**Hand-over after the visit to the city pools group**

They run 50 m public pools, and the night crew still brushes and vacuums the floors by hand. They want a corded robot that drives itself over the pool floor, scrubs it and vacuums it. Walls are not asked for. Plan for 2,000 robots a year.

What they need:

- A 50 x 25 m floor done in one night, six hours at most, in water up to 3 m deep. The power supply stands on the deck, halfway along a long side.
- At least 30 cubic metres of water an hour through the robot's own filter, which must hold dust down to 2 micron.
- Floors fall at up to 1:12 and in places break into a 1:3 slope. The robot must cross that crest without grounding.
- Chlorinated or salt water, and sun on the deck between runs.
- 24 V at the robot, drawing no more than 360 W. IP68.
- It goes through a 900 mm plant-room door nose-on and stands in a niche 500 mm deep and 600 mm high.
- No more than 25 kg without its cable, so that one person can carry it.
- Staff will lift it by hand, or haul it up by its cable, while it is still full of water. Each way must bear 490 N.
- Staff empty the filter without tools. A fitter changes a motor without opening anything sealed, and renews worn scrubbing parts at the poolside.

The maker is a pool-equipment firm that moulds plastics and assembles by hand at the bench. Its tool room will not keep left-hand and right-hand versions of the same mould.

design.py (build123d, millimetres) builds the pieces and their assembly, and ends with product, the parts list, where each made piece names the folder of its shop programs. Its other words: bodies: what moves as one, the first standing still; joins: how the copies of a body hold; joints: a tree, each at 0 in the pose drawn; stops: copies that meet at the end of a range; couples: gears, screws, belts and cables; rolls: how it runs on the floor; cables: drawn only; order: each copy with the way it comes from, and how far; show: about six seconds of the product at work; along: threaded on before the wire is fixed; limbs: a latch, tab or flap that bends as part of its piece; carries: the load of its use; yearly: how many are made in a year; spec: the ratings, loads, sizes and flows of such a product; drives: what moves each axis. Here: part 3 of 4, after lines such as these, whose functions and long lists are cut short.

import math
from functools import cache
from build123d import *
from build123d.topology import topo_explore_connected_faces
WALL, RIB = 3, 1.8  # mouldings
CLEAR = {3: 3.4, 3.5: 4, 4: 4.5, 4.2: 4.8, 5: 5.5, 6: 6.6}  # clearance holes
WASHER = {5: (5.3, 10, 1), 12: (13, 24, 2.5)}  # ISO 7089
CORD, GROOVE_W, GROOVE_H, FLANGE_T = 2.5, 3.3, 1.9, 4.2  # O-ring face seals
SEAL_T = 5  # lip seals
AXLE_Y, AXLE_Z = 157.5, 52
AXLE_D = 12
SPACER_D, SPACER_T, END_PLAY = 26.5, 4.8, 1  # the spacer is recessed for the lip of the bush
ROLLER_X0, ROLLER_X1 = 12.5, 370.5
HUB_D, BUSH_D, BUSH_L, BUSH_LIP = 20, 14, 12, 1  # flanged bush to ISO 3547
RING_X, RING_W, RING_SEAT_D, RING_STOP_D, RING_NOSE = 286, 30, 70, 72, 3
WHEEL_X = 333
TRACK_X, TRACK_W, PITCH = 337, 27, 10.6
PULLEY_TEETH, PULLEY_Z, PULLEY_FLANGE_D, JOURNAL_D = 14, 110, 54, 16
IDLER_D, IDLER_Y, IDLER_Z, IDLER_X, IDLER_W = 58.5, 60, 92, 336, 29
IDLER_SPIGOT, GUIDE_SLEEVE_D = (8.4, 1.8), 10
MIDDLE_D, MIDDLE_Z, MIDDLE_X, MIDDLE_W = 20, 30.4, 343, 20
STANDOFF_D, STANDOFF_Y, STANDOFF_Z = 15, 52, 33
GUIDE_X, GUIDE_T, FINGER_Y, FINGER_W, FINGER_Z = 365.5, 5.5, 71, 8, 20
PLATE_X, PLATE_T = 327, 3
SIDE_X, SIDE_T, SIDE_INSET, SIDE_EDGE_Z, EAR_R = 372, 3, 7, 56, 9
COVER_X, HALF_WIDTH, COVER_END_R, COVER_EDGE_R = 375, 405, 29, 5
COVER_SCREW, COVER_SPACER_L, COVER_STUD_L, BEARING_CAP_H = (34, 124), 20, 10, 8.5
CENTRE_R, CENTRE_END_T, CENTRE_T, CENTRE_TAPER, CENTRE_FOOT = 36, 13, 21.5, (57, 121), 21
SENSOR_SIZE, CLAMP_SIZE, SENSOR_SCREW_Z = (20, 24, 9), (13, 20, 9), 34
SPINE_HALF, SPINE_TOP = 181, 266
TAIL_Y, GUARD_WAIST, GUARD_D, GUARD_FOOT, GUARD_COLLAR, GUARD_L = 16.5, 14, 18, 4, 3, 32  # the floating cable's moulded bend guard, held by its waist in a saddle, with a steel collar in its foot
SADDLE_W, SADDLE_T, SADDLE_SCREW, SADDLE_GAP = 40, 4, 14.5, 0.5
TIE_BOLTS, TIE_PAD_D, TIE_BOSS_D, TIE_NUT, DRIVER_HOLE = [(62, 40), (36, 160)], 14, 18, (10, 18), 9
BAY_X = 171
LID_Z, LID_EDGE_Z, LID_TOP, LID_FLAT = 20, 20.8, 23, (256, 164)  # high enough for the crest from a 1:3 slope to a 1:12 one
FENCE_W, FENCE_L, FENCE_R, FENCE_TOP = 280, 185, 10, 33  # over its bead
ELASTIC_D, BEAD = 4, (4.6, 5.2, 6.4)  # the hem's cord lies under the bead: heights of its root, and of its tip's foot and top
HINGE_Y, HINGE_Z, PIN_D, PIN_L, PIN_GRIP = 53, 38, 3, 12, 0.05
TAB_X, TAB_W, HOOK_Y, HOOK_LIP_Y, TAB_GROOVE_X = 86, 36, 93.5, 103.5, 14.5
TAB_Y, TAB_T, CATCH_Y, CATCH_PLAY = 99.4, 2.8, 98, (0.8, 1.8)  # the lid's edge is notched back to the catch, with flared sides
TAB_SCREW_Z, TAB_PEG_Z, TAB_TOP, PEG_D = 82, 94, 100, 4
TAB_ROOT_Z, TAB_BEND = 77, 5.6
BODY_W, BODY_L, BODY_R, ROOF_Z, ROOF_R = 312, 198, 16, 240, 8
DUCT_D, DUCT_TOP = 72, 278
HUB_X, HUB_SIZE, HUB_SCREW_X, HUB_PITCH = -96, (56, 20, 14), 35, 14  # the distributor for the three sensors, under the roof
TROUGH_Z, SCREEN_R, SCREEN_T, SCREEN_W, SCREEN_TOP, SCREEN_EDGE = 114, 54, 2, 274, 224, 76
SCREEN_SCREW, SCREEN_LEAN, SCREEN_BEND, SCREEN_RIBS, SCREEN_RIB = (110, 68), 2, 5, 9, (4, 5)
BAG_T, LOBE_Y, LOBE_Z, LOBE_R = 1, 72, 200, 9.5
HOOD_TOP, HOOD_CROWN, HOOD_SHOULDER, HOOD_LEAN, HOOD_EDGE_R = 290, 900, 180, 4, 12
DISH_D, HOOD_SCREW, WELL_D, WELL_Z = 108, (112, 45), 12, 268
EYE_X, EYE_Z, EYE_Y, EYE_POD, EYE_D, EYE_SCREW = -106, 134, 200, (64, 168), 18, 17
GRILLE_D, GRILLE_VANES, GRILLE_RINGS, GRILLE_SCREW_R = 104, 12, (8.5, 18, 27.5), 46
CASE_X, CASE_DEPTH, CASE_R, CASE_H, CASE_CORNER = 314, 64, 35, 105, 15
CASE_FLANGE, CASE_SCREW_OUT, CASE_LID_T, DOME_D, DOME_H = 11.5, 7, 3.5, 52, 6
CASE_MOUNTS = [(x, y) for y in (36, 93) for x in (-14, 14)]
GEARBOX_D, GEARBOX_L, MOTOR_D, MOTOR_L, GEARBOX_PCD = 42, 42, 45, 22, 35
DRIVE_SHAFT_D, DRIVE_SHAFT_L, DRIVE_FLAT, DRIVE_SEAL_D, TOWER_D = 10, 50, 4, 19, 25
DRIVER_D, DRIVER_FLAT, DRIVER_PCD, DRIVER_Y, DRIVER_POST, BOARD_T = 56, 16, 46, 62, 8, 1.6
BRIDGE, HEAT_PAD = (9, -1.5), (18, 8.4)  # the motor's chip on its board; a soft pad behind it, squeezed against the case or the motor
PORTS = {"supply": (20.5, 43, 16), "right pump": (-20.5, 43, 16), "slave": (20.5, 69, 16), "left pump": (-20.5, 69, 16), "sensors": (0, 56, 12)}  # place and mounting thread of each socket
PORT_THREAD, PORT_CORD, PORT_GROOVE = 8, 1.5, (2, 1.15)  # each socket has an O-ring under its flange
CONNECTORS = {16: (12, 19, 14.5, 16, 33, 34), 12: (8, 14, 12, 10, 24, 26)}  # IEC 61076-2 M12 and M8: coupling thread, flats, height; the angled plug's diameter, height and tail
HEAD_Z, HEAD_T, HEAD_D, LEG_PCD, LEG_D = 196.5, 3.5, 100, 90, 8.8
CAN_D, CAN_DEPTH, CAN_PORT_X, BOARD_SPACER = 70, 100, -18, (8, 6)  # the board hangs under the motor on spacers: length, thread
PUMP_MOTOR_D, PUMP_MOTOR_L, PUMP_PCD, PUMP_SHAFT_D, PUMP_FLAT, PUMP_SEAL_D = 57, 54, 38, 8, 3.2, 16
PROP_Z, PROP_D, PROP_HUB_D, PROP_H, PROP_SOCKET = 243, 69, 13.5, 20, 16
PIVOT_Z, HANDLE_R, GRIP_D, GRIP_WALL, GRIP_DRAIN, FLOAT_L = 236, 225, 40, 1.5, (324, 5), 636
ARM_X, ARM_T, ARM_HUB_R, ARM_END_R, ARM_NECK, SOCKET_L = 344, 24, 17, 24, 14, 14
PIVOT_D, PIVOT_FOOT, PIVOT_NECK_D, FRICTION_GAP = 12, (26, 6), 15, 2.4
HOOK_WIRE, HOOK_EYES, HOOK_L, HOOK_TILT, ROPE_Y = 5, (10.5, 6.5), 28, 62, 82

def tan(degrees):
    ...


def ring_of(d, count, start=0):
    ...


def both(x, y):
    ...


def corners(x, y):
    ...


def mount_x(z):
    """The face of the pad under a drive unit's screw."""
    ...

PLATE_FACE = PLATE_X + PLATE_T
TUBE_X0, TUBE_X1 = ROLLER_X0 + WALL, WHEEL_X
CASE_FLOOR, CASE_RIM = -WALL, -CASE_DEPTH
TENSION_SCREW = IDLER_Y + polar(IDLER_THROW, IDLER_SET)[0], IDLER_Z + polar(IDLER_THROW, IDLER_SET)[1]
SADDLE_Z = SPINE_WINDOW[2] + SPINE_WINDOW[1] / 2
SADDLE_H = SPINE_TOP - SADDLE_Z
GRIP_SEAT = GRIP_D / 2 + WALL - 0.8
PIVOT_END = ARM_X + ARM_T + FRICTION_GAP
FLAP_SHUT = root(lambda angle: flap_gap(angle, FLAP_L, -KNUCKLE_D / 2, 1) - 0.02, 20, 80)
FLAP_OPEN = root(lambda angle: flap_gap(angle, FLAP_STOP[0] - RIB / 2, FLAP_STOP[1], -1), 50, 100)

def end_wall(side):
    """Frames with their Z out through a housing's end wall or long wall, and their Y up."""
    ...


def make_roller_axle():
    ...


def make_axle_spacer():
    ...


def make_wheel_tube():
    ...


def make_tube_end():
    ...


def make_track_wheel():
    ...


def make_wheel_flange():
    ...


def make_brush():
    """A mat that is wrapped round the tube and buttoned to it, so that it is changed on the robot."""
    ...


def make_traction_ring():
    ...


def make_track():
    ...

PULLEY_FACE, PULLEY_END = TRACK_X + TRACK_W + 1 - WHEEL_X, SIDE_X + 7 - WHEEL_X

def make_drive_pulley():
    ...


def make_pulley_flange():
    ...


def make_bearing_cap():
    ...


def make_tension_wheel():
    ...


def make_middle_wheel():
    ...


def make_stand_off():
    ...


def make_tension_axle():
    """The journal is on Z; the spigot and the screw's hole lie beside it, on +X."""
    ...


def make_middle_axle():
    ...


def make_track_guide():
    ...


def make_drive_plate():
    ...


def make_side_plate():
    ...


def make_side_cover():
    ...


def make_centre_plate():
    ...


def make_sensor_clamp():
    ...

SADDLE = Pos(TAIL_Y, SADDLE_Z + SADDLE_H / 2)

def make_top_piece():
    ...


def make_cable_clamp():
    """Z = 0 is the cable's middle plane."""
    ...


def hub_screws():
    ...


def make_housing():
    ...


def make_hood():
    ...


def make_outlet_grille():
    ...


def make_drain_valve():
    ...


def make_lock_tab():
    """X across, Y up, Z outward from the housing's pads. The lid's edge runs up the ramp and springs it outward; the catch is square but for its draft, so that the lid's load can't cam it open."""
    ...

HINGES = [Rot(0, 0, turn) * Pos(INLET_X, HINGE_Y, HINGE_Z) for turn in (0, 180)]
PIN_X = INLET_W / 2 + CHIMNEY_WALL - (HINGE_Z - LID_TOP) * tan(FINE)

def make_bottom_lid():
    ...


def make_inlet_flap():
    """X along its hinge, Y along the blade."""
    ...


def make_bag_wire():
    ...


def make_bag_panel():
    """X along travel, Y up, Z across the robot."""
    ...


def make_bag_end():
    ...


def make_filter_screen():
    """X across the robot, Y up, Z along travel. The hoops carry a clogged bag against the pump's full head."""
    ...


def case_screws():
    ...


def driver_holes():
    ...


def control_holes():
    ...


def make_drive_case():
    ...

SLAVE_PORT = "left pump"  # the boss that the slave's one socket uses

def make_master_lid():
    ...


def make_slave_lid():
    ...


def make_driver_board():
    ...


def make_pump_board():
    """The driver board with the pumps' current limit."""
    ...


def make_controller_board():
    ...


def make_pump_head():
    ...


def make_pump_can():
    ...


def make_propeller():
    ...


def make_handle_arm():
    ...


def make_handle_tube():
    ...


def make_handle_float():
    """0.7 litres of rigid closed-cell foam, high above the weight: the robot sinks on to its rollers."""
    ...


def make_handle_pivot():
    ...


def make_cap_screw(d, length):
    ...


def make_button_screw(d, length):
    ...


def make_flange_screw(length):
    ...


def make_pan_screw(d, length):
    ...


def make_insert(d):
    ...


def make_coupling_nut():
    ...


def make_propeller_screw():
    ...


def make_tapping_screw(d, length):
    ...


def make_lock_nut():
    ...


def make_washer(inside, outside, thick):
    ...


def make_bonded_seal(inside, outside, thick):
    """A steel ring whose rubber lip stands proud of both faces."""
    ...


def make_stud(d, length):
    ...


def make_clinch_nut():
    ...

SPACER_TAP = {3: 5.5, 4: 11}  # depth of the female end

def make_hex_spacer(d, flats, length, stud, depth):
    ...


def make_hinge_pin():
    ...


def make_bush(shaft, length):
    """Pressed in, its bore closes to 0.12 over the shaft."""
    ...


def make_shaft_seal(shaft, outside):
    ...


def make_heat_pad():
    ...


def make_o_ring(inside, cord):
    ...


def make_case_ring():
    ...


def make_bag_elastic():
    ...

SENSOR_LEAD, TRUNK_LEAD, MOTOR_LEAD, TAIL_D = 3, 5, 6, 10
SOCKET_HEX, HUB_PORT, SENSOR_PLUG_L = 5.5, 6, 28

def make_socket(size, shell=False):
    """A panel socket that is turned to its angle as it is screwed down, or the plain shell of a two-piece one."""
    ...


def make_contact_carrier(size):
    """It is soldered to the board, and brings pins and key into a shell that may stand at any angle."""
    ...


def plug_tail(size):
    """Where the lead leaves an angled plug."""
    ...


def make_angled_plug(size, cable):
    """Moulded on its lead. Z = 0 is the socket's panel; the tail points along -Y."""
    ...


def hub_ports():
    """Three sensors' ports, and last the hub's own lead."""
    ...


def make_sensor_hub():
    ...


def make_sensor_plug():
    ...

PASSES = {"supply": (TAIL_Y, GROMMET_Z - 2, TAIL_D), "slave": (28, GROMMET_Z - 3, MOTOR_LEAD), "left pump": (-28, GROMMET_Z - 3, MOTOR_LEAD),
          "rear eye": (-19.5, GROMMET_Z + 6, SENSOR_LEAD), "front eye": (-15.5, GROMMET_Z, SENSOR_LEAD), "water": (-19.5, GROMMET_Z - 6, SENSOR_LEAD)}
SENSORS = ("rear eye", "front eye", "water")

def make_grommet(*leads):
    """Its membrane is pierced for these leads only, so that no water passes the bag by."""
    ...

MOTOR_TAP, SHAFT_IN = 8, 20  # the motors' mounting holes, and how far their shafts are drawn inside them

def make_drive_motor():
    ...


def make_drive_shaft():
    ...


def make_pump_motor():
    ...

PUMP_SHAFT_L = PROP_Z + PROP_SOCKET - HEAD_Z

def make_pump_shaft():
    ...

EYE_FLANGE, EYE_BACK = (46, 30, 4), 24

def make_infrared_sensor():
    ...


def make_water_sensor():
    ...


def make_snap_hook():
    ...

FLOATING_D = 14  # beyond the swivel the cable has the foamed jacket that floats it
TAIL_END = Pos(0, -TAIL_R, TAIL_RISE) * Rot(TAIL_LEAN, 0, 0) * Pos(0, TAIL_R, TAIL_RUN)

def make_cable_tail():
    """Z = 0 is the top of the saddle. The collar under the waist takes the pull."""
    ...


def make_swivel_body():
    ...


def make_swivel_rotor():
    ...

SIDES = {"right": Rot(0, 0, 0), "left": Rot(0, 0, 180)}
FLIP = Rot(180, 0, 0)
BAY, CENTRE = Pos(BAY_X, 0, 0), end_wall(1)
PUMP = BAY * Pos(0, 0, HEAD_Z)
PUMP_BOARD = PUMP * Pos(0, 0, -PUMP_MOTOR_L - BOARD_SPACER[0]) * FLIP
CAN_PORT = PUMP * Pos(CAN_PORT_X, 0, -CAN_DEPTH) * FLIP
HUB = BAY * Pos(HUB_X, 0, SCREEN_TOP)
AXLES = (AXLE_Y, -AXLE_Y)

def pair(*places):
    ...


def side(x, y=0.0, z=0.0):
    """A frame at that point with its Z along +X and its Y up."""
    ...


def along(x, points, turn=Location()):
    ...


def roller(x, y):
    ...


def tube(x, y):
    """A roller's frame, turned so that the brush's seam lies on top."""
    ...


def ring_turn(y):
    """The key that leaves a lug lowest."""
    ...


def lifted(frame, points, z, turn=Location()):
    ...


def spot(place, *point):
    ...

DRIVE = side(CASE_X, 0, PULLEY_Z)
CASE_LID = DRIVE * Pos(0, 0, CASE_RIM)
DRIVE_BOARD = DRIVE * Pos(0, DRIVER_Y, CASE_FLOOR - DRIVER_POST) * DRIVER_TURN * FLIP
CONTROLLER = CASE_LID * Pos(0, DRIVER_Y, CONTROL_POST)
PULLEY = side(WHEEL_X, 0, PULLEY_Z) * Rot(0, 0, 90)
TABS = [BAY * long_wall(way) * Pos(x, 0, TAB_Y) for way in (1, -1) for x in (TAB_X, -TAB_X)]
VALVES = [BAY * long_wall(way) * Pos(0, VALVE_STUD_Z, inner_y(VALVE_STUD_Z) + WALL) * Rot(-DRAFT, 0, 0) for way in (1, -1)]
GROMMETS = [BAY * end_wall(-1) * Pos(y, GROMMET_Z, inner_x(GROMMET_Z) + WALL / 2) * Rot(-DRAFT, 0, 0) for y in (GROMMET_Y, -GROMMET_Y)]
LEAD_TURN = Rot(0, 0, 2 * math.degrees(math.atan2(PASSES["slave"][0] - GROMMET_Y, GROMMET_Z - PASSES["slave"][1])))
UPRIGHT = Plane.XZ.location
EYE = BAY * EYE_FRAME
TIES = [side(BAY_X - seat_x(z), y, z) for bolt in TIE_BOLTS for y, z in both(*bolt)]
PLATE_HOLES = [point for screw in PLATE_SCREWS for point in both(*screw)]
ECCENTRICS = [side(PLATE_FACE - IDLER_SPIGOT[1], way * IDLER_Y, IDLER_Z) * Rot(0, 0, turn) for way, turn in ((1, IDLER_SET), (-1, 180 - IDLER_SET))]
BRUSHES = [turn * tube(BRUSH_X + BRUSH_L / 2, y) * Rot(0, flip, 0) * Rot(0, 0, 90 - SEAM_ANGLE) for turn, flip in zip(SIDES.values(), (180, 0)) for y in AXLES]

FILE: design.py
HOOK_X = ARM_X - WASHER[12][2] - HOOK_WIRE / 2
HOOKS = [side(x, 0, PIVOT_Z) * Rot(0, 0, -HOOK_TILT) * Pos(0, HOOK_EYES[0] - (HOOK_WIRE + PIVOT_NECK_D) / 2) for x in (HOOK_X, -HOOK_X)]
TAIL = Pos(0, TAIL_Y, SPINE_TOP)
SWIVEL = TAIL * TAIL_END
OUTER_FACE = SIDE_X + SIDE_T
SPRING_WASHER, BONDED_SEAL, FRICTION_WASHER, WIDE_WASHER = (6.1, 11.8, 1.6), (4.6, 9, 1), (12.5, 22, 3), (6.6, 22, 2)
PLUG_SPLAY, LEFT_DROP = 40, (-75, -15)  # the upper plugs point outward, past the lower ones; where the left pump's lead comes down
POWER_PORTS = [name for name, (_, _, size) in PORTS.items() if size == 16]


def port(name, turn=Location()):
    return turn * CASE_LID * Pos(*PORTS[name][:2], -CASE_LID_T) * Rot(0, 180, 0)


def plug(name, turn=Location()):
    across, up, _ = PORTS[name]
    return port(name, turn) * Rot(0, 0, math.copysign(PLUG_SPLAY, -across) if up > DRIVER_Y else 0)


def aimed(frame, x, y):
    """A plug whose tail points toward that place."""
    to = (frame.inverse() * Pos(x, y)).position
    return frame * Rot(0, 0, math.degrees(math.atan2(to.X, -to.Y)))


RIGHT_DROP = spot(plug("right pump"), *plug_tail(16))[:2]
CAN_PLUGS = [aimed(frame, *drop) for frame, drop in zip(pair(CAN_PORT), (RIGHT_DROP, LEFT_DROP))]
WIRED_PORTS = [*pair(CAN_PORT), port(SLAVE_PORT, SIDES["left"])]
IN_GROOVE = Pos(0, 0, PORT_GROOVE[1] - PORT_CORD / 2)


def copies(piece, places):
    return [place * piece for place in places]


if __name__ == "__main__":
    assembly = Compound(children=[
        *copies(make_housing(), pair(BAY)),  # Housing
        CENTRE * make_centre_plate(),  # Centre plate-1
        CENTRE * make_top_piece(),  # Top piece-1
        CENTRE * SADDLE * make_cable_clamp(),  # Cable clamp-1
        *copies(make_hood(), pair(BAY)),  # Hood
        *copies(make_outlet_grille(), pair(BAY * Pos(0, 0, DUCT_TOP))),  # Outlet grille
        *copies(make_side_cover(), pair(side(COVER_X))),  # Side cover
        *copies(make_drive_plate(), pair(side(PLATE_X))),  # Drive plate
        *copies(make_side_plate(), pair(side(SIDE_X))),  # Side plate
        *copies(make_stand_off(), pair(*along(PLATE_FACE, both(STANDOFF_Y, STANDOFF_Z)))),  # Stand-off
        *copies(make_tension_axle(), pair(*ECCENTRICS)),  # Tension axle
        *copies(make_tension_wheel(), pair(*along(IDLER_X + IDLER_W / 2, both(IDLER_Y, IDLER_Z)))),  # Tension wheel
        *copies(make_middle_axle(), pair(side(PLATE_FACE, 0, MIDDLE_Z))),  # Middle axle
        *copies(make_middle_wheel(), pair(side(MIDDLE_X + MIDDLE_W / 2, 0, MIDDLE_Z))),  # Middle wheel
        *copies(make_track_guide(), pair(side(GUIDE_X))),  # Track guide
        *copies(make_washer(CLEAR[6], GUIDE_SLEEVE_D, SIDE_X - GUIDE_X), pair(*along(GUIDE_X, both(*TENSION_SCREW)))),  # Guide sleeve
        *copies(make_track(), pair(side(TRACK_X))),  # Track
        *copies(make_drive_pulley(), pair(PULLEY)),  # Drive pulley
        *copies(make_pulley_flange(), pair(PULLEY * Pos(0, 0, PULLEY_FACE))),  # Pulley flange
        *copies(make_bush(JOURNAL_D, 9), pair(side(SIDE_X, 0, PULLEY_Z) * FLIP)),  # Pulley bearing
        *copies(make_bearing_cap(), pair(side(OUTER_FACE, 0, PULLEY_Z))),  # Bearing cap
        *copies(make_roller_axle(), along(0, both(AXLE_Y, AXLE_Z))),  # Roller axle
        *copies(make_axle_spacer(), pair(*along(CENTRE_END_T / 2 + SPACER_T, both(AXLE_Y, AXLE_Z), FLIP))),  # Axle spacer
        *copies(make_wheel_tube(), pair(*(tube(TUBE_X0, y) for y in AXLES))),  # Wheel tube
        *copies(make_tube_end(), pair(*(roller(ROLLER_X0, y) for y in AXLES))),  # Tube end
        *copies(make_track_wheel(), pair(*(roller(WHEEL_X, y) for y in AXLES))),  # Track wheel
        *copies(make_wheel_flange(), pair(*(roller(ROLLER_X1 - WALL, y) for y in AXLES))),  # Wheel flange
        *copies(make_bush(AXLE_D, BUSH_L), pair(*(place for y in AXLES for place in (roller(ROLLER_X0, y) * FLIP, roller(ROLLER_X1, y))))),  # Roller bush
        *copies(make_brush(), BRUSHES),  # Brush
        *copies(make_traction_ring(), pair(*(roller(RING_X + RING_W / 2, y) * Rot(0, 0, ring_turn(y)) for y in AXLES))),  # Traction ring
        *copies(make_bottom_lid(), pair(BAY)),  # Bottom lid
        *copies(make_inlet_flap(), pair(*(BAY * hinge * Rot(FLAP_SHUT, 0, 0) for hinge in HINGES))),  # Inlet flap
        *copies(make_hinge_pin(), pair(*(BAY * hinge * end_wall(way) * Pos(0, 0, PIN_X - PIN_L) for hinge in HINGES for way in (1, -1)))),  # Hinge pin
        *copies(make_bag_wire(), pair(*(BAY * Pos(0, y) * UPRIGHT for y in (LOBE_Y, -LOBE_Y)))),  # Bag wire
        *copies(make_bag_panel(), pair(side(BAY_X))),  # Bag panel
        *copies(make_bag_end(), pair(*(BAY * end_wall(way) * Pos(0, 0, FENCE_W / 2) for way in (1, -1)))),  # Bag end
        *copies(make_bag_elastic(), pair(BAY * Pos(0, 0, LID_TOP + ELASTIC_D / 2 + 0.1))),  # Bag elastic
        *copies(make_filter_screen(), pair(BAY * UPRIGHT)),  # Filter screen
        *copies(make_lock_tab(), pair(*TABS)),  # Lock tab
        *copies(make_drain_valve(), pair(*VALVES)),  # Drain valve
        GROMMETS[1] * make_grommet("supply", "slave"),  # Supply grommet-1
        GROMMETS[0] * make_grommet("left pump", *SENSORS),  # Sensor grommet-1
        *copies(make_grommet("slave"), [SIDES["left"] * GROMMETS[0] * LEAD_TURN, SIDES["left"] * GROMMETS[1]]),  # Lead grommet
        *copies(make_drive_case(), pair(DRIVE)),  # Drive case

        CASE_LID * make_master_lid(),  # Master lid-1
        SIDES["left"] * CASE_LID * make_slave_lid(),  # Slave lid-1
        *copies(make_case_ring(), pair(CASE_LID * Pos(0, 0, GROOVE_H - CORD / 2))),  # Case O-ring
        *copies(make_drive_motor(), pair(DRIVE * Pos(0, 0, CASE_FLOOR))),  # Drive motor
        *copies(make_drive_shaft(), pair(DRIVE * Pos(0, 0, CASE_FLOOR) * Rot(0, 0, 90))),  # Drive shaft
        *copies(make_shaft_seal(DRIVE_SHAFT_D, DRIVE_SEAL_D), pair(DRIVE, DRIVE * Pos(0, 0, SEAL_T))),  # Drive seal
        *copies(make_driver_board(), pair(DRIVE_BOARD)),  # Driver board
        *copies(make_pump_board(), pair(PUMP_BOARD)),  # Pump board
        *copies(make_heat_pad(), pair(*(board * Pos(BRIDGE) for board in (DRIVE_BOARD, PUMP_BOARD)))),  # Heat pad
        CONTROLLER * make_controller_board(),  # Controller board-1
        *copies(make_pump_head(), pair(PUMP)),  # Pump head
        *copies(make_pump_can(), pair(PUMP)),  # Pump can
        *copies(make_o_ring(CAN_D, CORD), pair(PUMP * Pos(0, 0, CORD / 2 - GROOVE_H))),  # Can O-ring
        *copies(make_pump_motor(), pair(PUMP)),  # Pump motor
        *copies(make_pump_shaft(), pair(PUMP)),  # Pump shaft
        *copies(make_shaft_seal(PUMP_SHAFT_D, PUMP_SEAL_D), pair(PUMP * Pos(0, 0, HEAD_T), PUMP * Pos(0, 0, HEAD_T + SEAL_T))),  # Pump seal
        *copies(make_propeller(), pair(BAY * Pos(0, 0, PROP_Z))),  # Propeller
        *copies(make_socket(16, shell=True), map(port, POWER_PORTS)),  # Board socket
        port("sensors") * make_socket(12, shell=True),  # Sensor socket-1
        *copies(make_contact_carrier(16), map(port, POWER_PORTS)),  # Power contacts
        port("sensors") * make_contact_carrier(12),  # Signal contacts-1
        *copies(make_socket(16), WIRED_PORTS),  # Wired socket
        *copies(make_o_ring(16, PORT_CORD), [place * IN_GROOVE for place in (*WIRED_PORTS, *map(port, POWER_PORTS))]),  # Socket O-ring
        port("sensors") * IN_GROOVE * make_o_ring(12, PORT_CORD),  # Sensor O-ring-1
        *copies(make_angled_plug(16, MOTOR_LEAD), [*CAN_PLUGS, plug(SLAVE_PORT, SIDES["left"]), *map(plug, POWER_PORTS[1:])]),  # Lead plug
        plug("supply") * make_angled_plug(16, TAIL_D),  # Supply plug-1
        plug("sensors") * make_angled_plug(12, TRUNK_LEAD),  # Hub plug-1
        HUB * make_sensor_hub(),  # Sensor hub-1
        *copies(make_sensor_plug(), lifted(HUB, hub_ports()[:3], -HUB_SIZE[2])),  # Sensor plug
        TAIL * make_cable_tail(),  # Floating cable-1
        TAIL * Pos(0, 0, -SADDLE_H - GUARD_COLLAR) * make_washer(TAIL_D, GUARD_D, GUARD_COLLAR),  # Cable collar-1
        SWIVEL * make_swivel_body(),  # Swivel body-1
        SWIVEL * make_swivel_rotor(),  # Swivel rotor-1
        *copies(make_infrared_sensor(), pair(EYE)),  # Infrared sensor
        side(-WALL / 2, 0, SENSOR_SCREW_Z) * make_water_sensor(),  # Water sensor-1
        side(WALL / 2, 0, SENSOR_SCREW_Z) * make_sensor_clamp(),  # Sensor clamp-1
        *copies(make_handle_arm(), pair(side(ARM_X, 0, PIVOT_Z))),  # Handle arm
        side(0, 0, PIVOT_Z + HANDLE_R) * make_handle_tube(),  # Handle tube-1
        side(0, 0, PIVOT_Z + HANDLE_R) * make_handle_float(),  # Handle float-1
        *copies(make_handle_pivot(), pair(side(PLATE_FACE, 0, PIVOT_Z))),  # Handle pivot
        *copies(make_snap_hook(), HOOKS),  # Snap hook
        *copies(make_washer(*WASHER[12]), pair(side(ARM_X, 0, PIVOT_Z) * FLIP)),  # Pivot collar
        *copies(make_washer(*FRICTION_WASHER), pair(side(ARM_X + ARM_T + (FRICTION_GAP - FRICTION_WASHER[2]) / 2, 0, PIVOT_Z))),  # Friction washer
        *copies(make_washer(*WIDE_WASHER), pair(side(PIVOT_END, 0, PIVOT_Z))),  # Pivot washer
        *copies(make_cap_screw(6, 50), pair(side(PIVOT_END + WIDE_WASHER[2], 0, PIVOT_Z))),  # Pivot screw
        *copies(make_clinch_nut(), pair(side(PLATE_X, 0, PIVOT_Z) * FLIP)),  # Pivot nut
        *copies(make_tapping_screw(4.2, 9.5), pair(side(ARM_X - SOCKET_L / 2, 0, PIVOT_Z + HANDLE_R + GRIP_SEAT) * Rot(-90, 0, 0))),  # Grip screw
        *copies(make_flange_screw(16), pair(*TIES[:2])),  # Lower tie bolt
        *copies(make_flange_screw(20), pair(*TIES[2:])),  # Upper tie bolt
        *copies(make_coupling_nut(), along(0, [point for bolt in TIE_BOLTS for point in both(*bolt)])),  # Tie nut
        *copies(make_stud(6, 12), pair(*along(PLATE_X, both(STANDOFF_Y, STANDOFF_Z)))),  # Stand-off stud
        *copies(make_stud(5, 10), pair(side(PLATE_X, 0, MIDDLE_Z))),  # Middle stud
        *copies(make_insert(5), pair(*along(PLATE_X, PLATE_HOLES))),  # Plate insert
        *copies(make_button_screw(5, 10), pair(*along(PLATE_FACE, PLATE_HOLES))),  # Plate screw
        *copies(make_clinch_nut(), pair(*along(PLATE_X, both(*TENSION_SCREW), FLIP))),  # Tension nut
        *copies(make_cap_screw(6, 55), pair(*along(OUTER_FACE + SPRING_WASHER[2], both(*TENSION_SCREW)))),  # Tension screw
        *copies(make_washer(*WASHER[5]), pair(side(MIDDLE_X + MIDDLE_W, 0, MIDDLE_Z))),  # Middle washer
        *copies(make_button_screw(5, 8), pair(side(MIDDLE_X + MIDDLE_W + WASHER[5][2], 0, MIDDLE_Z))),  # Middle screw
        *copies(make_washer(*SPRING_WASHER), pair(*along(OUTER_FACE, both(AXLE_Y, AXLE_Z) + both(*TENSION_SCREW)))),  # Spring washer
        *copies(make_cap_screw(6, 12), pair(*along(OUTER_FACE + SPRING_WASHER[2], both(AXLE_Y, AXLE_Z)), *along(OUTER_FACE, both(STANDOFF_Y, STANDOFF_Z)))),  # Side screw
        *copies(make_hex_spacer(4, 7, COVER_SPACER_L, COVER_STUD_L, SPACER_TAP[4]), pair(*along(OUTER_FACE, both(*COVER_SCREW)))),  # Hex spacer
        *copies(make_lock_nut(), pair(*along(SIDE_X, both(*COVER_SCREW), FLIP))),  # Spacer nut
        *copies(make_button_screw(4, 12), pair(*along(OUTER_FACE + COVER_SPACER_L + WALL, both(*COVER_SCREW)))),  # Cover screw
        *copies(make_insert(4), pair(*(tab * Pos(0, TAB_SCREW_Z) for tab in TABS))),  # Tab insert
        *copies(make_button_screw(4, 8), pair(*(tab * Pos(0, TAB_SCREW_Z, TAB_T) for tab in TABS))),  # Tab screw
        *copies(make_button_screw(4, 14), pair(*lifted(EYE, both(EYE_SCREW, 0), EYE_FLANGE[2]))),  # Sensor screw
        *copies(make_lock_nut(), pair(*lifted(EYE, both(EYE_SCREW, 0), -WALL, FLIP))),  # Sensor nut
        side(WALL / 2 + WALL, 0, SENSOR_SCREW_Z) * make_button_screw(3, 12),  # Clamp screw-1
        *copies(make_tapping_screw(4.2, 13), pair(*lifted(BAY, corners(*HOOD_SCREW), WELL_Z))),  # Hood screw
        *copies(make_tapping_screw(3.5, 16), pair(*lifted(BAY, both(GRILLE_SCREW_R, 0), DUCT_TOP + WALL))),  # Grille screw
        *copies(make_tapping_screw(3.5, 13), pair(*lifted(BAY, corners(*SCREEN_SCREW), SCREEN_TOP - SCREEN_T, FLIP))),  # Screen screw
        *copies(make_tapping_screw(3.5, 13), lifted(BAY, hub_screws(), SCREEN_TOP - WALL, FLIP)),  # Hub screw
        *copies(make_tapping_screw(4.2, 13), lifted(CENTRE * SADDLE, both(SADDLE_SCREW, 0), SADDLE_GAP + SADDLE_T)),  # Saddle screw
        *copies(make_pan_screw(4, 12), pair(*lifted(BAY, ring_of(LEG_PCD, 4, 45), ROOF_Z))),  # Leg screw
        *copies(make_pan_screw(4, 12), pair(*lifted(PUMP, ring_of(LEG_PCD, 8), -FLANGE_T, FLIP))),  # Can screw
        *copies(make_pan_screw(4, 12), pair(*lifted(CASE_LID, case_screws(), -CASE_LID_T, FLIP))),  # Case screw
        *copies(make_pan_screw(4, 12), pair(*(side(BAY_X + mount_x(PULLEY_Z + z), y, PULLEY_Z + z) for y, z in CASE_MOUNTS))),  # Mount screw
        *copies(make_hex_spacer(3, 5.5, *BOARD_SPACER, SPACER_TAP[3]), pair(*lifted(PUMP_BOARD, driver_holes(), -BOARD_SPACER[0]))),  # Board spacer
        *copies(make_pan_screw(3, 6), pair(*lifted(DRIVE_BOARD, driver_holes(), BOARD_T), *lifted(PUMP_BOARD, driver_holes(), BOARD_T))),  # Driver screw
        *copies(make_tapping_screw(2.9, 8), lifted(CONTROLLER, control_holes(), BOARD_T)),  # Controller screw
        *copies(make_bonded_seal(*BONDED_SEAL), pair(*lifted(DRIVE, ring_of(GEARBOX_PCD, 4, 45), 0), *lifted(PUMP, ring_of(PUMP_PCD, 4), HEAD_T))),  # Bonded seal
        *copies(make_cap_screw(4, 10), pair(*lifted(DRIVE, ring_of(GEARBOX_PCD, 4, 45), BONDED_SEAL[2]), *lifted(PUMP, ring_of(PUMP_PCD, 4), HEAD_T + BONDED_SEAL[2]))),  # Motor screw
        *copies(make_propeller_screw(), pair(BAY * Pos(0, 0, PROP_Z + PROP_H))),  # Propeller screw
    ])


TEAL, BLACK, GREY, DARK, IVORY = "#0b6c7d plastic", "#151515 plastic", "#9fa0a3 plastic", "#58595b plastic", "#e3e4d3 plastic"
BLUE, STEEL, ACETAL = "#1d6fb8 plastic", "stainless steel 316", "acetal (POM)"


def made(name, material, finish, **more):
    return name, {"folder": name.lower().replace(" ", "_").replace("-", "_"), "material": material, "finish": finish, **more}


def bought(name, what, finish="stainless steel", **more):
    return name, {"bought": what, "finish": finish, **more}


def thread(d, pitch, at, z0, z1, male=False):
    return {"male": male, "d": d, "pitch": pitch, "from": [*at, z0], "to": [*at, z1]}


GEARMOTOR = "brushless motor 24 V 30 W with Hall sensors and 51:1 gearhead, 82 rpm, 2.5 N m, long stainless shaft with two flats"
PUMP_MOTOR = "brushless motor 57 mm 24 V 55 W, 2700 rpm, 0.19 N m, with Hall sensors, long stainless shaft with a flat"
FLOATING_CABLE = f"floating supply cable, 2 x 2.5 and 2 x 0.5 mm2 with an aramid core and a foamed jacket of {FLOATING_D} mm, a {TAIL_D} mm tail, moulded bend guard over a stainless collar that holds the aramid core, and slip ring swivel IP68, 30 V 16 A"
POWER_PLUG, SIGNAL_PLUG = "M12 L-coded, 5 poles, 63 V 16 A, IP68", "M8, 5 poles, 30 V 3 A, IP68"
NBR = {"material": "rubber NBR"}


def socket(name, what, size, grams):
    nose, _, high, *_ = CONNECTORS[size]
    return bought(name, what, "black plastic", material="PBT-GF30", grams=grams, threads=[thread(size, 1.5, (0, 0), 0, -PORT_THREAD, True), thread(nose, 1, (0, 0), SOCKET_HEX, high, True)])


def angled_plug(name, what, size, grams):
    nose, _, high, *_ = CONNECTORS[size]
    return bought(name, f"angled plug {what}, moulded on its lead", "black plastic", material="PBT-GF30", grams=grams, threads=[thread(nose, 1, (0, 0), SOCKET_HEX + 0.5, high)])


def hex_spacer(name, d, pitch, length, stud, grams):
    threads = [thread(d, pitch, (0, 0), 0, -stud, True), thread(d, pitch, (0, 0), length, length - SPACER_TAP[d])]
    return bought(name, f"hex spacer M{d}x{length} male-female, stainless", material=STEEL, grams=grams, threads=threads)


PIECES = dict([
    made("Housing", "ABS", BLACK), made("Centre plate", "ABS", "#a6a7ab plastic"), made("Top piece", "ASA", BLACK), made("Cable clamp", "ASA", BLACK), made("Hood", "ASA", BLACK),
    made("Outlet grille", "ASA", TEAL), made("Side cover", "ASA", TEAL), made("Handle arm", "ASA", TEAL), made("Handle tube", "aluminium 6063-T6", "anodised aluminium"),
    made("Handle float", "foam", "white foam"),
    *(made(name, STEEL, "stainless steel") for name in ("Drive plate", "Side plate", "Stand-off", "Tension axle", "Middle axle", "Roller axle", "Handle pivot", "Bag wire")),
    *(made(name, ACETAL, DARK) for name in ("Tension wheel", "Track guide", "Drive pulley", "Pulley flange", "Bearing cap", "Axle spacer")),
    made("Middle wheel", ACETAL, GREY), made("Sensor clamp", "ABS", "#2b2c2d plastic"),
    made("Track", "TPU", DARK),
    made("Traction ring", "rubber EPDM", "#525355 rubber"),
    made("Brush", "rubber EPDM", "#9c9da0 rubber"),
    *(made(name, "ABS", GREY) for name in ("Wheel tube", "Tube end", "Track wheel", "Wheel flange")),
    made("Bottom lid", "ABS", IVORY), made("Inlet flap", "ABS", IVORY), made("Lock tab", ACETAL, IVORY),
    made("Bag panel", "fabric", "white fabric"), made("Bag end", "fabric", "white fabric"), made("Filter screen", "PP-GF30", GREY), made("Drain valve", "rubber EPDM", "black rubber"),
    *(made(name, "ABS", "#33353a plastic") for name in ("Master lid", "Slave lid", "Pump can")),
    *(made(name, "aluminium A380", "#33353a paint") for name in ("Drive case", "Pump head")),
    made("Propeller", "PP-GF30", BLACK), *(made(name, "FR4", "green") for name in ("Driver board", "Pump board", "Controller board")),
    bought("Drive motor", GEARMOTOR, "steel", grams=520, threads=[thread(4, 0.7, at, 0, -MOTOR_TAP) for at in ring_of(GEARBOX_PCD, 4, 45)]),
    bought("Drive shaft", GEARMOTOR, material=STEEL, grams=40),
    bought("Pump motor", PUMP_MOTOR, "black paint", grams=600,
           threads=[thread(4, 0.7, at, 0, -MOTOR_TAP) for at in ring_of(PUMP_PCD, 4)] + [thread(3, 0.5, at, -PUMP_MOTOR_L, MOTOR_TAP - PUMP_MOTOR_L) for at in driver_holes()]),
    bought("Pump shaft", PUMP_MOTOR, material=STEEL, grams=30, threads=[thread(3, 0.5, (0, 0), PUMP_SHAFT_L, PUMP_SHAFT_L - MOTOR_TAP)]),
    bought("Drive seal", "radial shaft seal 10x19x5 NBR, stainless spring", "black rubber", grams=2, **NBR),
    bought("Pump seal", "radial shaft seal 8x16x5 NBR, stainless spring", "black rubber", grams=1.5, **NBR),
    bought("Case O-ring", "O-ring 118x2.5 NBR", "black rubber", grams=2.3, **NBR), bought("Can O-ring", "ORING 70x2.5", "black rubber", **NBR),
    bought("Bonded seal", "bonded sealing washer 4.6x9x1, stainless and NBR", grams=0.3, **NBR),
    bought("Friction washer", "flat washer 12.5x22x3 EPDM, 70 Shore A", "black rubber", material="rubber EPDM", grams=0.9),
    *(bought(f"{name} grommet", f"split membrane grommet 28x24x3 EPDM, pierced {holes}", "black rubber", material="rubber EPDM", grams=2.5)
      for name, holes in (("Supply", "10 and 6"), ("Sensor", "6 and three of 3"), ("Lead", "6"))),
    bought("Socket O-ring", "ORING 16x1.5", "black rubber", **NBR), bought("Sensor O-ring", "ORING 12x1.5", "black rubber", **NBR),
    bought("Heat pad", "thermal pad 18x18, soft silicone gap filler 3 W/mK, self-adhesive", "grey rubber", material="silicone", grams=7),
    bought("Bag elastic", "elastic cord 4 mm EPDM, joined to a ring 800 long", "white rubber", material="rubber EPDM", grams=11),
    socket("Board socket", f"shell of a two-piece panel socket {POWER_PLUG}", 16, 5), socket("Sensor socket", f"shell of a two-piece panel socket {SIGNAL_PLUG}", 12, 3),
    *(bought(f"{name} contacts", f"keyed contact carrier of a two-piece panel socket {what}, with solder pins", "black plastic", material="PBT-GF30", grams=grams)
      for name, what, grams in (("Power", POWER_PLUG, 3), ("Signal", SIGNAL_PLUG, 1))),
    socket("Wired socket", f"positionable panel socket {POWER_PLUG}, with leads", 16, 12),
    angled_plug("Lead plug", POWER_PLUG, 16, 14), angled_plug("Supply plug", POWER_PLUG, 16, 15), angled_plug("Hub plug", SIGNAL_PLUG, 12, 5),
    bought("Sensor plug", "straight plug M8, 3 poles, IP68, moulded on its lead", "black plastic", material="PBT-GF30", grams=3, threads=[thread(8, 1, (0, 0), 0, HUB_PORT, True)]),
    bought("Sensor hub", "passive distributor for three M8 plugs, potted, IP68, with lead", "black plastic", material="PBT-GF30", grams=25,
           threads=[thread(8, 1, at, -HUB_SIZE[2], HUB_PORT + 0.5 - HUB_SIZE[2]) for at in hub_ports()[:3]]),
    bought("Hinge pin", "grooved pin ISO 8741 3x12, stainless", material=STEEL, grams=0.7),
    bought("Floating cable", FLOATING_CABLE, BLUE, material="PVC", grams=22), bought("Cable collar", FLOATING_CABLE, material=STEEL, grams=4),
    bought("Swivel body", FLOATING_CABLE, DARK, material=ACETAL, grams=35), bought("Swivel rotor", FLOATING_CABLE, DARK, material=ACETAL, grams=25),
    bought("Infrared sensor", "infrared wall sensor, potted, 5 V 0.2 W", DARK, material="PC", grams=25),
    bought("Water sensor", "optical water sensor, potted, 5 V 0.1 W", "#2b2c2d plastic", material="PC", grams=6, threads=[thread(3, 0.5, (0, 0), 0, 1 - SENSOR_SIZE[2])]),
    bought("Roller bush", "flanged plain bearing 12x14x12, acetal", DARK, material=ACETAL, grams=1),
    bought("Pulley bearing", "flanged plain bearing 16x18x9, UHMW polyethylene", DARK, material="HDPE", grams=1),
    bought("Snap hook", "snap hook DIN 5299 C 5x50, stainless", material=STEEL, grams=17),
    hex_spacer("Hex spacer", 4, 0.7, COVER_SPACER_L, COVER_STUD_L, 6), hex_spacer("Board spacer", 3, 0.5, *BOARD_SPACER, 1.6),
    bought("Guide sleeve", "spacer sleeve 10x6.6x6.5, stainless", material=STEEL, grams=2.3),
    bought("Tie nut", "coupling nut DIN 6334 M6, stainless", material=STEEL, grams=8.5, threads=[thread(6, 1, (0, 0), -TIE_NUT[1] / 2, TIE_NUT[1] / 2)]),
    *(bought(f"{name} tie bolt", f"flanged button head screw ISO 7380-2 M6x{length}, stainless", material=STEEL, grams=grams, threads=[thread(6, 1, (0, 0), 0, -length, True)])
      for name, length, grams in (("Lower", 16, 5.5), ("Upper", 20, 6.3))),
    bought("Plate insert", "INSERT M5x5.8", "brass"), bought("Tab insert", "INSERT M4x4.7", "brass"),
    bought("Spring washer", "spring washer DIN 127 M6, stainless", material=STEEL, grams=0.8), bought("Pivot washer", "wide washer ISO 7094 M6, stainless", material=STEEL, grams=5.5),
    # Machine screws without a lock nut or spring washer have a nylon patch on their thread, as liquid thread lock cracks ABS
    *(bought(name, what, material=STEEL) for what, names in {
        "ISO4762 M6x50": ("Pivot screw",), "ISO4762 M6x55": ("Tension screw",), "ISO4762 M6x12": ("Side screw",), "ISO4762 M4x10": ("Motor screw",),
        "ISO7380 M5x10": ("Plate screw",), "ISO7380 M5x8": ("Middle screw",), "ISO7380 M4x14": ("Sensor screw",), "ISO7380 M4x12": ("Cover screw",), "ISO7380 M4x8": ("Tab screw",),
        "ISO7380 M3x12": ("Clamp screw",), "ISO10642 M3x10": ("Propeller screw",), "ISO7045 M4x12": ("Leg screw", "Can screw", "Case screw", "Mount screw"), "ISO7045 M3x6": ("Driver screw",),
        "ISO10511 M4": ("Sensor nut", "Spacer nut"), "ISO7089 M12": ("Pivot collar",), "ISO7089 M5": ("Middle washer",), "CLINCH M6": ("Pivot nut", "Tension nut"),
        "STUD M6x12": ("Stand-off stud",), "STUD M5x10": ("Middle stud",), "TAPPING 4.2x9.5": ("Grip screw",), "TAPPING 4.2x13": ("Hood screw", "Saddle screw"),
        "TAPPING 3.5x16": ("Grille screw",), "TAPPING 3.5x13": ("Screen screw", "Hub screw"), "TAPPING 2.9x8": ("Controller screw",)}.items() for name in names),
])


def share(name, count, k):
    """The names of the k-th set of count copies."""
    return [f"{name}-{k * count + i + 1}" for i in range(count)]


def one(name, k):
    return f"{name}-{k + 1}"


def way_of(place, sign=1):
    return tuple(round(sign * v, 4) for v in place.z_axis.direction)


def hinge(name, place, axis=(1, 0, 0), **more):
    return {"name": name, "type": "hinge", "on": "frame", "moves": name, "at": spot(place, 0, 0, 0), "axis": axis, **more}


PLACES = ["right front", "right rear", "left rear", "left front"]
HANDLE_SWING = 106.3  # until the tube lies on a sensor pod
LID_TRAVEL, UP, DOWN = 220, (0, 0, 1), (0, 0, -1)
HOUSING_GROMMETS = [["Supply grommet-1", "Sensor grommet-1"], share("Lead grommet", 2, 0)]
BODIES, JOINTS, JOINS, COUPLES, STOPS, DRIVES = {"frame": []}, [], [], [], [], []

for k, (name, turn) in enumerate(SIDES.items()):
    BODIES[f"{name} drive"] = [one(piece, k) for piece in ("Drive shaft", "Drive pulley", "Pulley flange")]
    BODIES[f"{name} pump"] = [one(piece, k) for piece in ("Pump shaft", "Propeller", "Propeller screw")]
    BODIES[f"{name} middle wheel"] = [one("Middle wheel", k)]
    JOINTS += [hinge(f"{name} drive", turn * PULLEY), hinge(f"{name} pump", turn * PUMP, (0, 0, 1)), hinge(f"{name} middle wheel", turn * side(MIDDLE_X + MIDDLE_W / 2, 0, MIDDLE_Z))]
    DRIVES += [{"joint": f"{name} drive", "by": [one("Drive motor", k), one("Drive shaft", k)], "rated": 1.8, "peak": 1.8, "speed": 492},  # held there by the board's current limit
               {"joint": f"{name} pump", "by": [one("Pump motor", k), one("Pump shaft", k)], "rated": 0.19, "peak": 0.22, "speed": 16200}]
    COUPLES.append({"follows": f"{name} middle wheel", "drive": f"{name} drive", "between": [one("Middle wheel", k), one("Drive pulley", k)], "belt": one("Track", k)})
    JOINS += [[one(a, k), one(b, k), "press"] for a, b in (("Pulley flange", "Drive pulley"), ("Pulley bearing", "Side plate"), ("Bearing cap", "Pulley bearing"),
                                                           ("Pivot nut", "Drive plate"), ("Middle stud", "Drive plate"))]
    for piece, count, host, how in (("Stand-off stud", 2, "Drive plate", "press"), ("Tension nut", 2, "Drive plate", "press"), ("Drive seal", 2, "Drive case", "press"), ("Pump seal", 2, "Pump head", "press"),
                                    ("Plate insert", 4, "Housing", "press"), ("Tab insert", 4, "Housing", "press"), ("Drain valve", 2, "Housing", "snap"),
                                    ("Bag wire", 2, "Bottom lid", "glue"), ("Bag end", 2, "Bag panel", "sew"), ("Bag elastic", 1, "Bag panel", "sew"), ("Bag elastic", 1, "Bottom lid", "snap")):
        JOINS += [[copy, one(host, k), how] for copy in share(piece, count, k)]
    JOINS += [[pad, one(board, k), "glue"] for pad, board in zip(share("Heat pad", 2, k), ("Driver board", "Pump board"))]
    JOINS += [[grommet, one("Housing", k), "snap"] for grommet in HOUSING_GROMMETS[k]]
    BODIES[f"{name} lid"] = [one("Bottom lid", k), one("Bag panel", k), one("Bag elastic", k), *share("Bag end", 2, k), *share("Bag wire", 2, k)]
    JOINTS.append({"name": f"{name} lid", "type": "slide", "on": "frame", "moves": f"{name} lid", "at": spot(turn * BAY, 0, 0, LID_TOP), "axis": DOWN, "range": [0, LID_TRAVEL], "comes_out": True, "lifted": True,
                   "after": {f"tab {4 * k + n + 1}": TAB_BEND for n in range(4)}, "holds_by": [f"tab {4 * k + 1}", one("Bottom lid", k)]})
    STOPS.append({"joint": f"{name} lid", "at": 0, "between": [one("Bottom lid", k), one("Housing", k)]})

for k, name in enumerate(PLACES):
    half, way, turn = name.split()[0], 1 - 2 * (k % 2), SIDES[name.split()[0]]
    BODIES[f"{name} roller"] = [one(piece, k) for piece in ("Wheel tube", "Tube end", "Track wheel", "Wheel flange", "Brush", "Traction ring")] + share("Roller bush", 2, k)
    BODIES[f"{name} tension wheel"], BODIES[f"{name} flap"] = [one("Tension wheel", k)], [one("Inlet flap", k), *share("Hinge pin", 2, k)]
    JOINTS += [hinge(f"{name} roller", turn * side(TRACK_X, way * AXLE_Y, AXLE_Z)), hinge(f"{name} tension wheel", turn * side(IDLER_X + IDLER_W / 2, way * IDLER_Y, IDLER_Z)),
               hinge(f"{name} flap", turn * BAY * HINGES[k % 2], (1 if "front" in name else -1, 0, 0), on=f"{half} lid",
                     range=[0, round(FLAP_OPEN - FLAP_SHUT, 1)], holds_by="load")]
    STOPS += [{"joint": f"{name} flap", "at": at, "between": [one("Inlet flap", k), one("Bottom lid", k // 2)]} for at in JOINTS[-1]["range"]]
    track = {"drive": f"{half} drive", "belt": one("Track", k // 2)}
    COUPLES += [{"follows": f"{name} roller", "between": [one("Track wheel", k), one("Drive pulley", k // 2)], **track},
                {"follows": f"{name} tension wheel", "between": [one("Tension wheel", k), one("Drive pulley", k // 2)], "crossed": True, **track}]
    JOINS += [[one(a, k), one(b, k), how] for a, b, how in (("Tube end", "Wheel tube", "glue"), ("Track wheel", "Wheel tube", "glue"), ("Wheel flange", "Track wheel", "glue"),
                                                            ("Brush", "Wheel tube", "snap"), ("Traction ring", "Track wheel", "press"))]
    JOINS += [[pin, one("Inlet flap", k), "press"] for pin in share("Hinge pin", 2, k)]
    JOINS += [[bush, one(host, k), "press"] for bush, host in zip(share("Roller bush", 2, k), ("Tube end", "Track wheel"))]

BODIES["handle"] = [*share("Handle arm", 2, 0), "Handle tube-1", "Handle float-1", *share("Grip screw", 2, 0)]
JOINTS.append(hinge("handle", side(0, 0, PIVOT_Z), range=[-HANDLE_SWING, HANDLE_SWING], holds_by=["Friction washer-1", "Handle arm-1"]))
STOPS += [{"joint": "handle", "at": way * HANDLE_SWING, "between": ["Handle tube-1", one("Hood", k)]} for k, way in enumerate((-1, 1))]
for k, name in enumerate(SIDES):
    BODIES[f"{name} hook"] = [one("Snap hook", k)]
    JOINTS.append(hinge(f"{name} hook", side(HOOK_X * (1 - 2 * k), 0, PIVOT_Z), slack=True))
BODIES["swivel"] = ["Swivel rotor-1"]
JOINTS.append(hinge("swivel", SWIVEL, way_of(SWIVEL)))
JOINS += [["Handle float-1", "Handle tube-1", "glue"], ["Floating cable-1", "Cable clamp-1", "clamp"], ["Cable collar-1", "Floating cable-1", "glue"]]
CONTACTS = [*share("Power contacts", 4, 0), "Signal contacts-1"]
JOINS += [[copy, "Controller board-1", "solder"] for copy in CONTACTS]

# Each lock tab bends outward below its screw, and lets the lid's edge pass.
LIMBS = [{"name": f"tab {n + 1}", "of": one("Lock tab", n), "box": [[-TAB_W, 0, HOOK_Y - TAB_Y - 1], [TAB_W, TAB_ROOT_Z, HOOK_LIP_Y - TAB_Y + 1]],
          "at": spot(tab, 0, TAB_ROOT_Z, TAB_T / 2), "axis": way_of(tab * Rot(0, -90, 0)), "range": [0, TAB_BEND]} for n, tab in enumerate(pair(*TABS))]


# Order of assembly
# Each drive unit and pump is wired, shut and leak-tested on the bench. The leads between them are plugged on in the frame, their plugs
# passing the grommets' holes, and the split grommets close these last. The order lists the plugs without their leads

def put(names, way=None, travel=40):
    return {"put": [names] if isinstance(names, str) else list(names), **({"from": way, "travel": travel} if way else {})}


def group(name, *steps):
    return {"group": name, "steps": list(steps)}


def outward(k, x=1, y=0):
    """A direction on the right half, as it lies on half k."""
    return (x * (1 - 2 * k), y * (1 - 2 * k), 0)


def pump_unit(k):
    seals = share("Pump seal", 2, k)
    return [group(f"can {k + 1}", put(one("Pump can", k)), put(one("Socket O-ring", k), DOWN), put(one("Wired socket", k), DOWN), put(one("Can O-ring", k), UP)),
            group(f"pump {k + 1}", put(one("Pump head", k)), put(seals[0], UP), put(seals[1], UP), put([one("Pump motor", k), one("Pump shaft", k)], DOWN, 80),
                  put(share("Bonded seal", 4, 2 * k + 1), UP, 70), put(share("Motor screw", 4, 2 * k + 1), UP, 80),
                  put(share("Board spacer", 3, k), DOWN), put(one("Heat pad", 2 * k + 1), DOWN), put(one("Pump board", k), DOWN), put(share("Driver screw", 3, 2 * k + 1), DOWN),
                  put(f"@can {k + 1}", DOWN, 110), put(share("Can screw", 8, k), DOWN, 130), put(one("Propeller", k), UP), put(one("Propeller screw", k), UP))]


def drive_unit(k):
    out, back, seals = outward(k), outward(k, -1), share("Drive seal", 2, k)
    slave = [put("Slave lid-1"), put("Socket O-ring-3", back), put("Wired socket-3", back)]
    master = [put("Master lid-1"), put([*share("Socket O-ring", 7, 0)[3:], "Sensor O-ring-1"], back), put("Sensor socket-1", back), put(share("Board socket", 4, 0), back),
              put("@controller", out), put(share("Controller screw", 4, 0), out)]
    controller = [] if k else [group("controller", put("Controller board-1"), put(CONTACTS, back))]
    return [*controller, group(f"case lid {k + 1}", *(slave if k else master)),
            group(f"drive {k + 1}", put(one("Drive case", k)), put(seals[0], out), put(seals[1], out), put([one("Drive motor", k), one("Drive shaft", k)], back, 120),
                  put(share("Bonded seal", 4, 2 * k), out, 60), put(share("Motor screw", 4, 2 * k), out, 60),
                  put(one("Heat pad", 2 * k), back, 70), put(one("Driver board", k), back, 70), put(share("Driver screw", 3, 2 * k), back, 70),
                  put(one("Case O-ring", k), back), put(f"@case lid {k + 1}", back), put(share("Case screw", len(case_screws()), k), back))]


def housing_unit(k):
    steps = [put(one("Housing", k)), put(share("Plate insert", 4, k), outward(k))]
    for wall in (0, 1):
        out, n = outward(k, 0, 1 - 2 * wall), 2 * k + wall
        steps += [put(one("Drain valve", n), out), *(put(share(piece, 2, n), out) for piece in ("Tab insert", "Lock tab", "Tab screw"))]
    return [group(f"housing {k + 1}", *steps)]


def tie_bolts(k):
    return put(share("Lower tie bolt", 2, k) + share("Upper tie bolt", 2, k), outward(k), 30)


def plugged(k, *names):
    """Plugs that come up from below, beside the pump, and go on a case lid's sockets."""
    return {"put": list(names), "path": [outward(k, -9), (0, 0, -200)]}


def drive_frame(k):
    out, back = outward(k), outward(k, -1)
    plugs = [plugged(k, "Lead plug-3")] if k else [plugged(k, "Hub plug-1"), plugged(k, "Lead plug-5", "Lead plug-6"), plugged(k, "Lead plug-4")]
    return [group(f"drive plate {k + 1}", put(one("Drive plate", k)), put([*share("Stand-off stud", 2, k), *share("Tension nut", 2, k), one("Middle stud", k), one("Pivot nut", k)], back),
                  put([*share("Stand-off", 2, k), one("Middle axle", k)], out), put(one("Middle wheel", k), out), put(one("Middle washer", k), out), put(one("Middle screw", k), out)),
            put(f"@drive plate {k + 1}", out), put(share("Plate screw", 4, k), out),
            *drive_unit(k), {"put": [f"@drive {k + 1}"], "path": [outward(k, -50), (0, 0, -240)]}, put(share("Mount screw", 4, k), out, 60),
            *pump_unit(k), put(f"@pump {k + 1}", DOWN, 270), put(share("Leg screw", 4, k), UP, 70), *plugs, put(one("Lead plug", k), DOWN, 100)]


def roller_unit(n):
    out, back, (inner, outer) = outward(n // 2), outward(n // 2, -1), share("Roller bush", 2, n)
    return [group(f"roller {n + 1}", put(one("Track wheel", n)), put(one("Wheel flange", n), out), put(outer, out), put(one("Wheel tube", n), back, 60), put(one("Tube end", n), back), put(inner, back),
                  put(one("Traction ring", n), back, 340), {"put": [one("Brush", n)], "in_place": "wound"}),
            put(one("Axle spacer", n), out, 380), put(f"@roller {n + 1}", out, 380)]


def track_drive(k):
    out, back = outward(k), outward(k, -1)
    return [put(one("Drive pulley", k), out, 50), put(one("Pulley flange", k), out),
            {"put": [one("Track", k)], "in_place": "wound"},  # an endless band, laid slack over the wheels' flanges before the tension wheels go in
            put(share("Tension axle", 2, k), out, 50), put(share("Tension wheel", 2, k), out, 50),
            put(one("Track guide", k), out), put(share("Guide sleeve", 2, k), out),
            group(f"side plate {k + 1}", put(one("Side plate", k)), put(one("Pulley bearing", k), back), put(one("Bearing cap", k), out), put(share("Hex spacer", 2, k), out), put(share("Spacer nut", 2, k), back)),
            put(f"@side plate {k + 1}", out), put(share("Spring washer", 4, k), out), put(share("Side screw", 4, k), out), put(share("Tension screw", 2, k), out, 70),
            put(one("Side cover", k), out, 80), put(share("Cover screw", 2, k), out)]


def hood_unit(k):
    ahead, astern = (way_of(pair(EYE)[k], sign) for sign in (1, -1))
    return [group(f"hood {k + 1}", put(one("Hood", k)), put(one("Infrared sensor", k), ahead), put(share("Sensor screw", 2, k), ahead), put(share("Sensor nut", 2, k), astern)),
            put(f"@hood {k + 1}", UP, 210), put(share("Hood screw", 4, k), UP), put(one("Outlet grille", k), UP), put(share("Grille screw", 2, k), UP),
            *(put(one(piece, k), outward(k), 50) for piece in ("Handle pivot", "Snap hook", "Pivot collar"))]


def handle_arm(k):
    return [put(one(piece, k), outward(k), 60) for piece in ("Handle arm", "Friction washer", "Pivot washer", "Pivot screw")]


def filter_unit(k):
    pins = share("Hinge pin", 4, k)
    return [put(one("Filter screen", k), DOWN, 230), put(share("Screen screw", 4, k), DOWN, 230),
            group(f"bag {k + 1}", put(one("Bag panel", k)), *(put(end, outward(k, way)) for end, way in zip(share("Bag end", 2, k), (1, -1)))),
            group(f"lid {k + 1}", put(one("Bottom lid", k)), put(share("Inlet flap", 2, k), UP), put([pins[0], pins[3]], outward(k), 30), put(pins[1:3], outward(k, -1), 30),
                  put(share("Bag wire", 2, k), UP), put(f"@bag {k + 1}", UP, 210), {"put": [one("Bag elastic", k)], "in_place": "threaded"}),
            put(f"@lid {k + 1}", DOWN, LID_TRAVEL)]


def each(steps, count=2):
    return [step for k in range(count) for step in steps(k)]


RIGHT, LEFT = outward(0), outward(1)

ORDER = [*each(housing_unit),
         group("centre", put("Centre plate-1"), put("Water sensor-1", LEFT), put("Sensor clamp-1", RIGHT), put("Clamp screw-1", RIGHT), put(share("Tie nut", 2, 0), RIGHT)),
         group("top", put("Top piece-1"), put(share("Tie nut", 2, 1), RIGHT)),
         put("@housing 1"), put("@centre", LEFT), put("@top", LEFT), tie_bolts(0), put("@housing 2", LEFT), tie_bolts(1),
         *each(drive_frame), put(share("Roller axle", 2, 0), RIGHT, 400), *each(roller_unit, 4), *each(track_drive),
         {"put": ["Floating cable-1", "Cable collar-1", "Swivel body-1", "Swivel rotor-1"], "path": [outward(0, 10), (0, 0, 60)]}, put("Cable clamp-1", RIGHT, 15), put(share("Saddle screw", 2, 0), RIGHT, 20), plugged(0, "Supply plug-1"),
         *each(hood_unit), *({"put": names, "path": [outward(k, 15), (0, 0, -230)]} for k, names in enumerate(HOUSING_GROMMETS)),
         put("Sensor hub-1", DOWN, 230), put(share("Hub screw", 2, 0), DOWN, 230), put(share("Sensor plug", 3, 0), DOWN, 230),
         group("grip", put("Handle tube-1"), put("Handle float-1", RIGHT, 700)),
         *handle_arm(0), put("@grip", LEFT), *handle_arm(1), put(share("Grip screw", 2, 0), UP), *each(filter_unit)]


# Supply rails
#   24 V, 7.2 A at work, 8.9 A at most: poolside supply (15 A, with its switch and a resettable breaker), floating cable, swivel, 16 A plug J1 on the controller board,
#     then J2 to J5 to the four motors' boards. The supply gives up to 30 V, for the drop in 45 m of cable; D1 clamps the rail from 33.3 V, and every part on it bears 40 V.
#   5 V, 0.3 A: step-down converter on the controller board; J6, the hub's lead and the hub, then one plug for each infrared sensor and the water sensor.
#   3.3 V, 0.1 A: regulator on the controller board, for the processor, the gyroscope and the line transceiver.
# Motors: each has its board (8 A bridge) in its own case, with a three-core phase lead and a five-core Hall lead. A divider on the board sets the current limit.
#   Drives 0.8 A, limited to 1.2 A, which is 1.8 N m. Right: J2, short lead inside the master case. Left: J3, slave lead.
#   Pumps 2.8 A, limited to 3.2 A, which is 0.22 N m. Right: J4, right pump lead. Left: J5, left pump lead.
#     Against a clogged bag a pump slows at that limit; the controller reads this from its tacho, and reports a full filter.
#   Each of these leads carries 24 V, 0 V, speed, direction and tacho; where they lie open, three of the five cores are drawn
# There are no brakes or encoders. The supply's switch and timer cut the 24 V, and with it every drive.

MASTER_PADS = (0, -30)  # on the controller board
DRIVER_PLUGS = {"bus": (-8.5, 0), "phases": (BRIDGE[0], -15), "halls": (BRIDGE[0], 15)}  # JST VH and PH, 16.5 high when mated
OVER_PLUGS, LOOP_TOP, MOTOR_BEND, LOOP_END = 23.5, 34.5, 28.5, 34  # where leads turn over a motor's board: heights, and the far end of the slack loop
LANE_Y, LANE_Z, UNDER_Z, RISER_X = 44, 116, 82, 80  # leads pass beside the pump and under it, with slack to draw their plugs out of the housing
BEND = 3.2  # the radius of a lead's bends, in diameters
CORES = {"red plastic": -1.8, "white plastic": 0, "black plastic": 1.8}


def lead(d, finish, *points):
    """A cable from corner to corner."""
    points, through = [Vector(point) for point in points], []
    ways = [(b - a).normalized() for a, b in zip(points, points[1:])]
    for corner, before, after in zip(points[1:], ways, ways[1:]):
        back = BEND * d * tan(before.get_angle(after) / 2)
        through += [(corner - before * back, before), (corner + after * back, after)]
    through = [(points[0], ways[0]), *through, (points[-1], ways[-1])]
    through = through[:1] + [b for a, b in zip(through, through[1:]) if (b[0] - a[0]).length > 0.05]
    return {"d": d, "finish": finish, "through": [["frame", [round(v, 2) for v in point], [round(v, 4) for v in way]] for point, way in through]}


def from_plug(place, run, size=16):
    """The end of an angled plug's tail, and a corner so far beyond it."""
    x, y, z = plug_tail(size)
    return [spot(place, x, y, z), spot(place, x, y - run, z)]


def beside_pump(name, turn=Location()):
    """From an upper plug, along the trough and past the pump."""
    y = math.copysign(LANE_Y, PORTS[name][0])
    return [*from_plug(plug(name, turn), 13), *(spot(turn * BAY, x, y, LANE_Z) for x in (CAN_D / 2, -CAN_D / 2))]


def down_to_pump(k, drop):
    end = spot(CAN_PLUGS[k], *plug_tail(16))
    return [(*drop, end[2]), end]


def from_hub(name):
    """From the hub, down in a loop that lets the plug or the hood be drawn away, and up to the grommet."""
    k = SENSORS.index(name)
    start, x, low = spot(HUB, *hub_ports()[k], -HUB_SIZE[2] - SENSOR_PLUG_L), 46 - 6 * k, 110 - 12 * k
    return [start, (*start[:2], low), (x, PASSES[name][0], low), *crossing(name, x)]


def crossing(name, *places):
    """Points in line with that lead's holes in the grommets."""
    return [(x, *PASSES[name][:2]) for x in places]


def hood_top(x, y):
    return HOOD_TOP - (abs(x) - BAY_X) ** 2 / (2 * HOOD_CROWN) - HOOD_SHOULDER + math.sqrt(HOOD_SHOULDER ** 2 - (y - 18) ** 2)


def cores(board, path):
    """Three cores side by side; path gives the corners of one, on a motor's board."""
    return [lead(1.6, colour, *(spot(board, *point) for point in path(step))) for colour, step in CORES.items()]


def case_loop(x, y, z):
    """From that point of a case lid to the driver board, in a loop that lets the lid come off."""
    bus = DRIVER_PLUGS["bus"][0]
    return lambda step: [(x, y + step, z), (x, y + step, LOOP_TOP), (LOOP_END, y + step, LOOP_TOP), (LOOP_END, y + step, OVER_PLUGS), (bus, step, OVER_PLUGS), (bus, step, BOARD_T)]


def can_coil(step):
    """From the can's socket to the pump board."""
    bus, far, wide = DRIVER_PLUGS["bus"][0], 22 + step, 7.5 + step
    turn = [(CAN_PORT_X, -step), (-4, -wide), (far, -wide), (far, wide), (6, wide), (bus, 3 + step)]
    return [(CAN_PORT_X, -step, CAN_DEPTH - PORT_THREAD - PUMP_MOTOR_L - BOARD_SPACER[0]), *((*point, OVER_PLUGS) for point in turn), (bus, 3 + step, BOARD_T)]


SHEATH, GAP_X = "black rubber", 14.5  # the sensors' leads run between the top piece and the housings
LID_OVER_BOARD, TAIL_FOOT = CASE_DEPTH - WALL - DRIVER_POST, SADDLE_Z - GUARD_FOOT
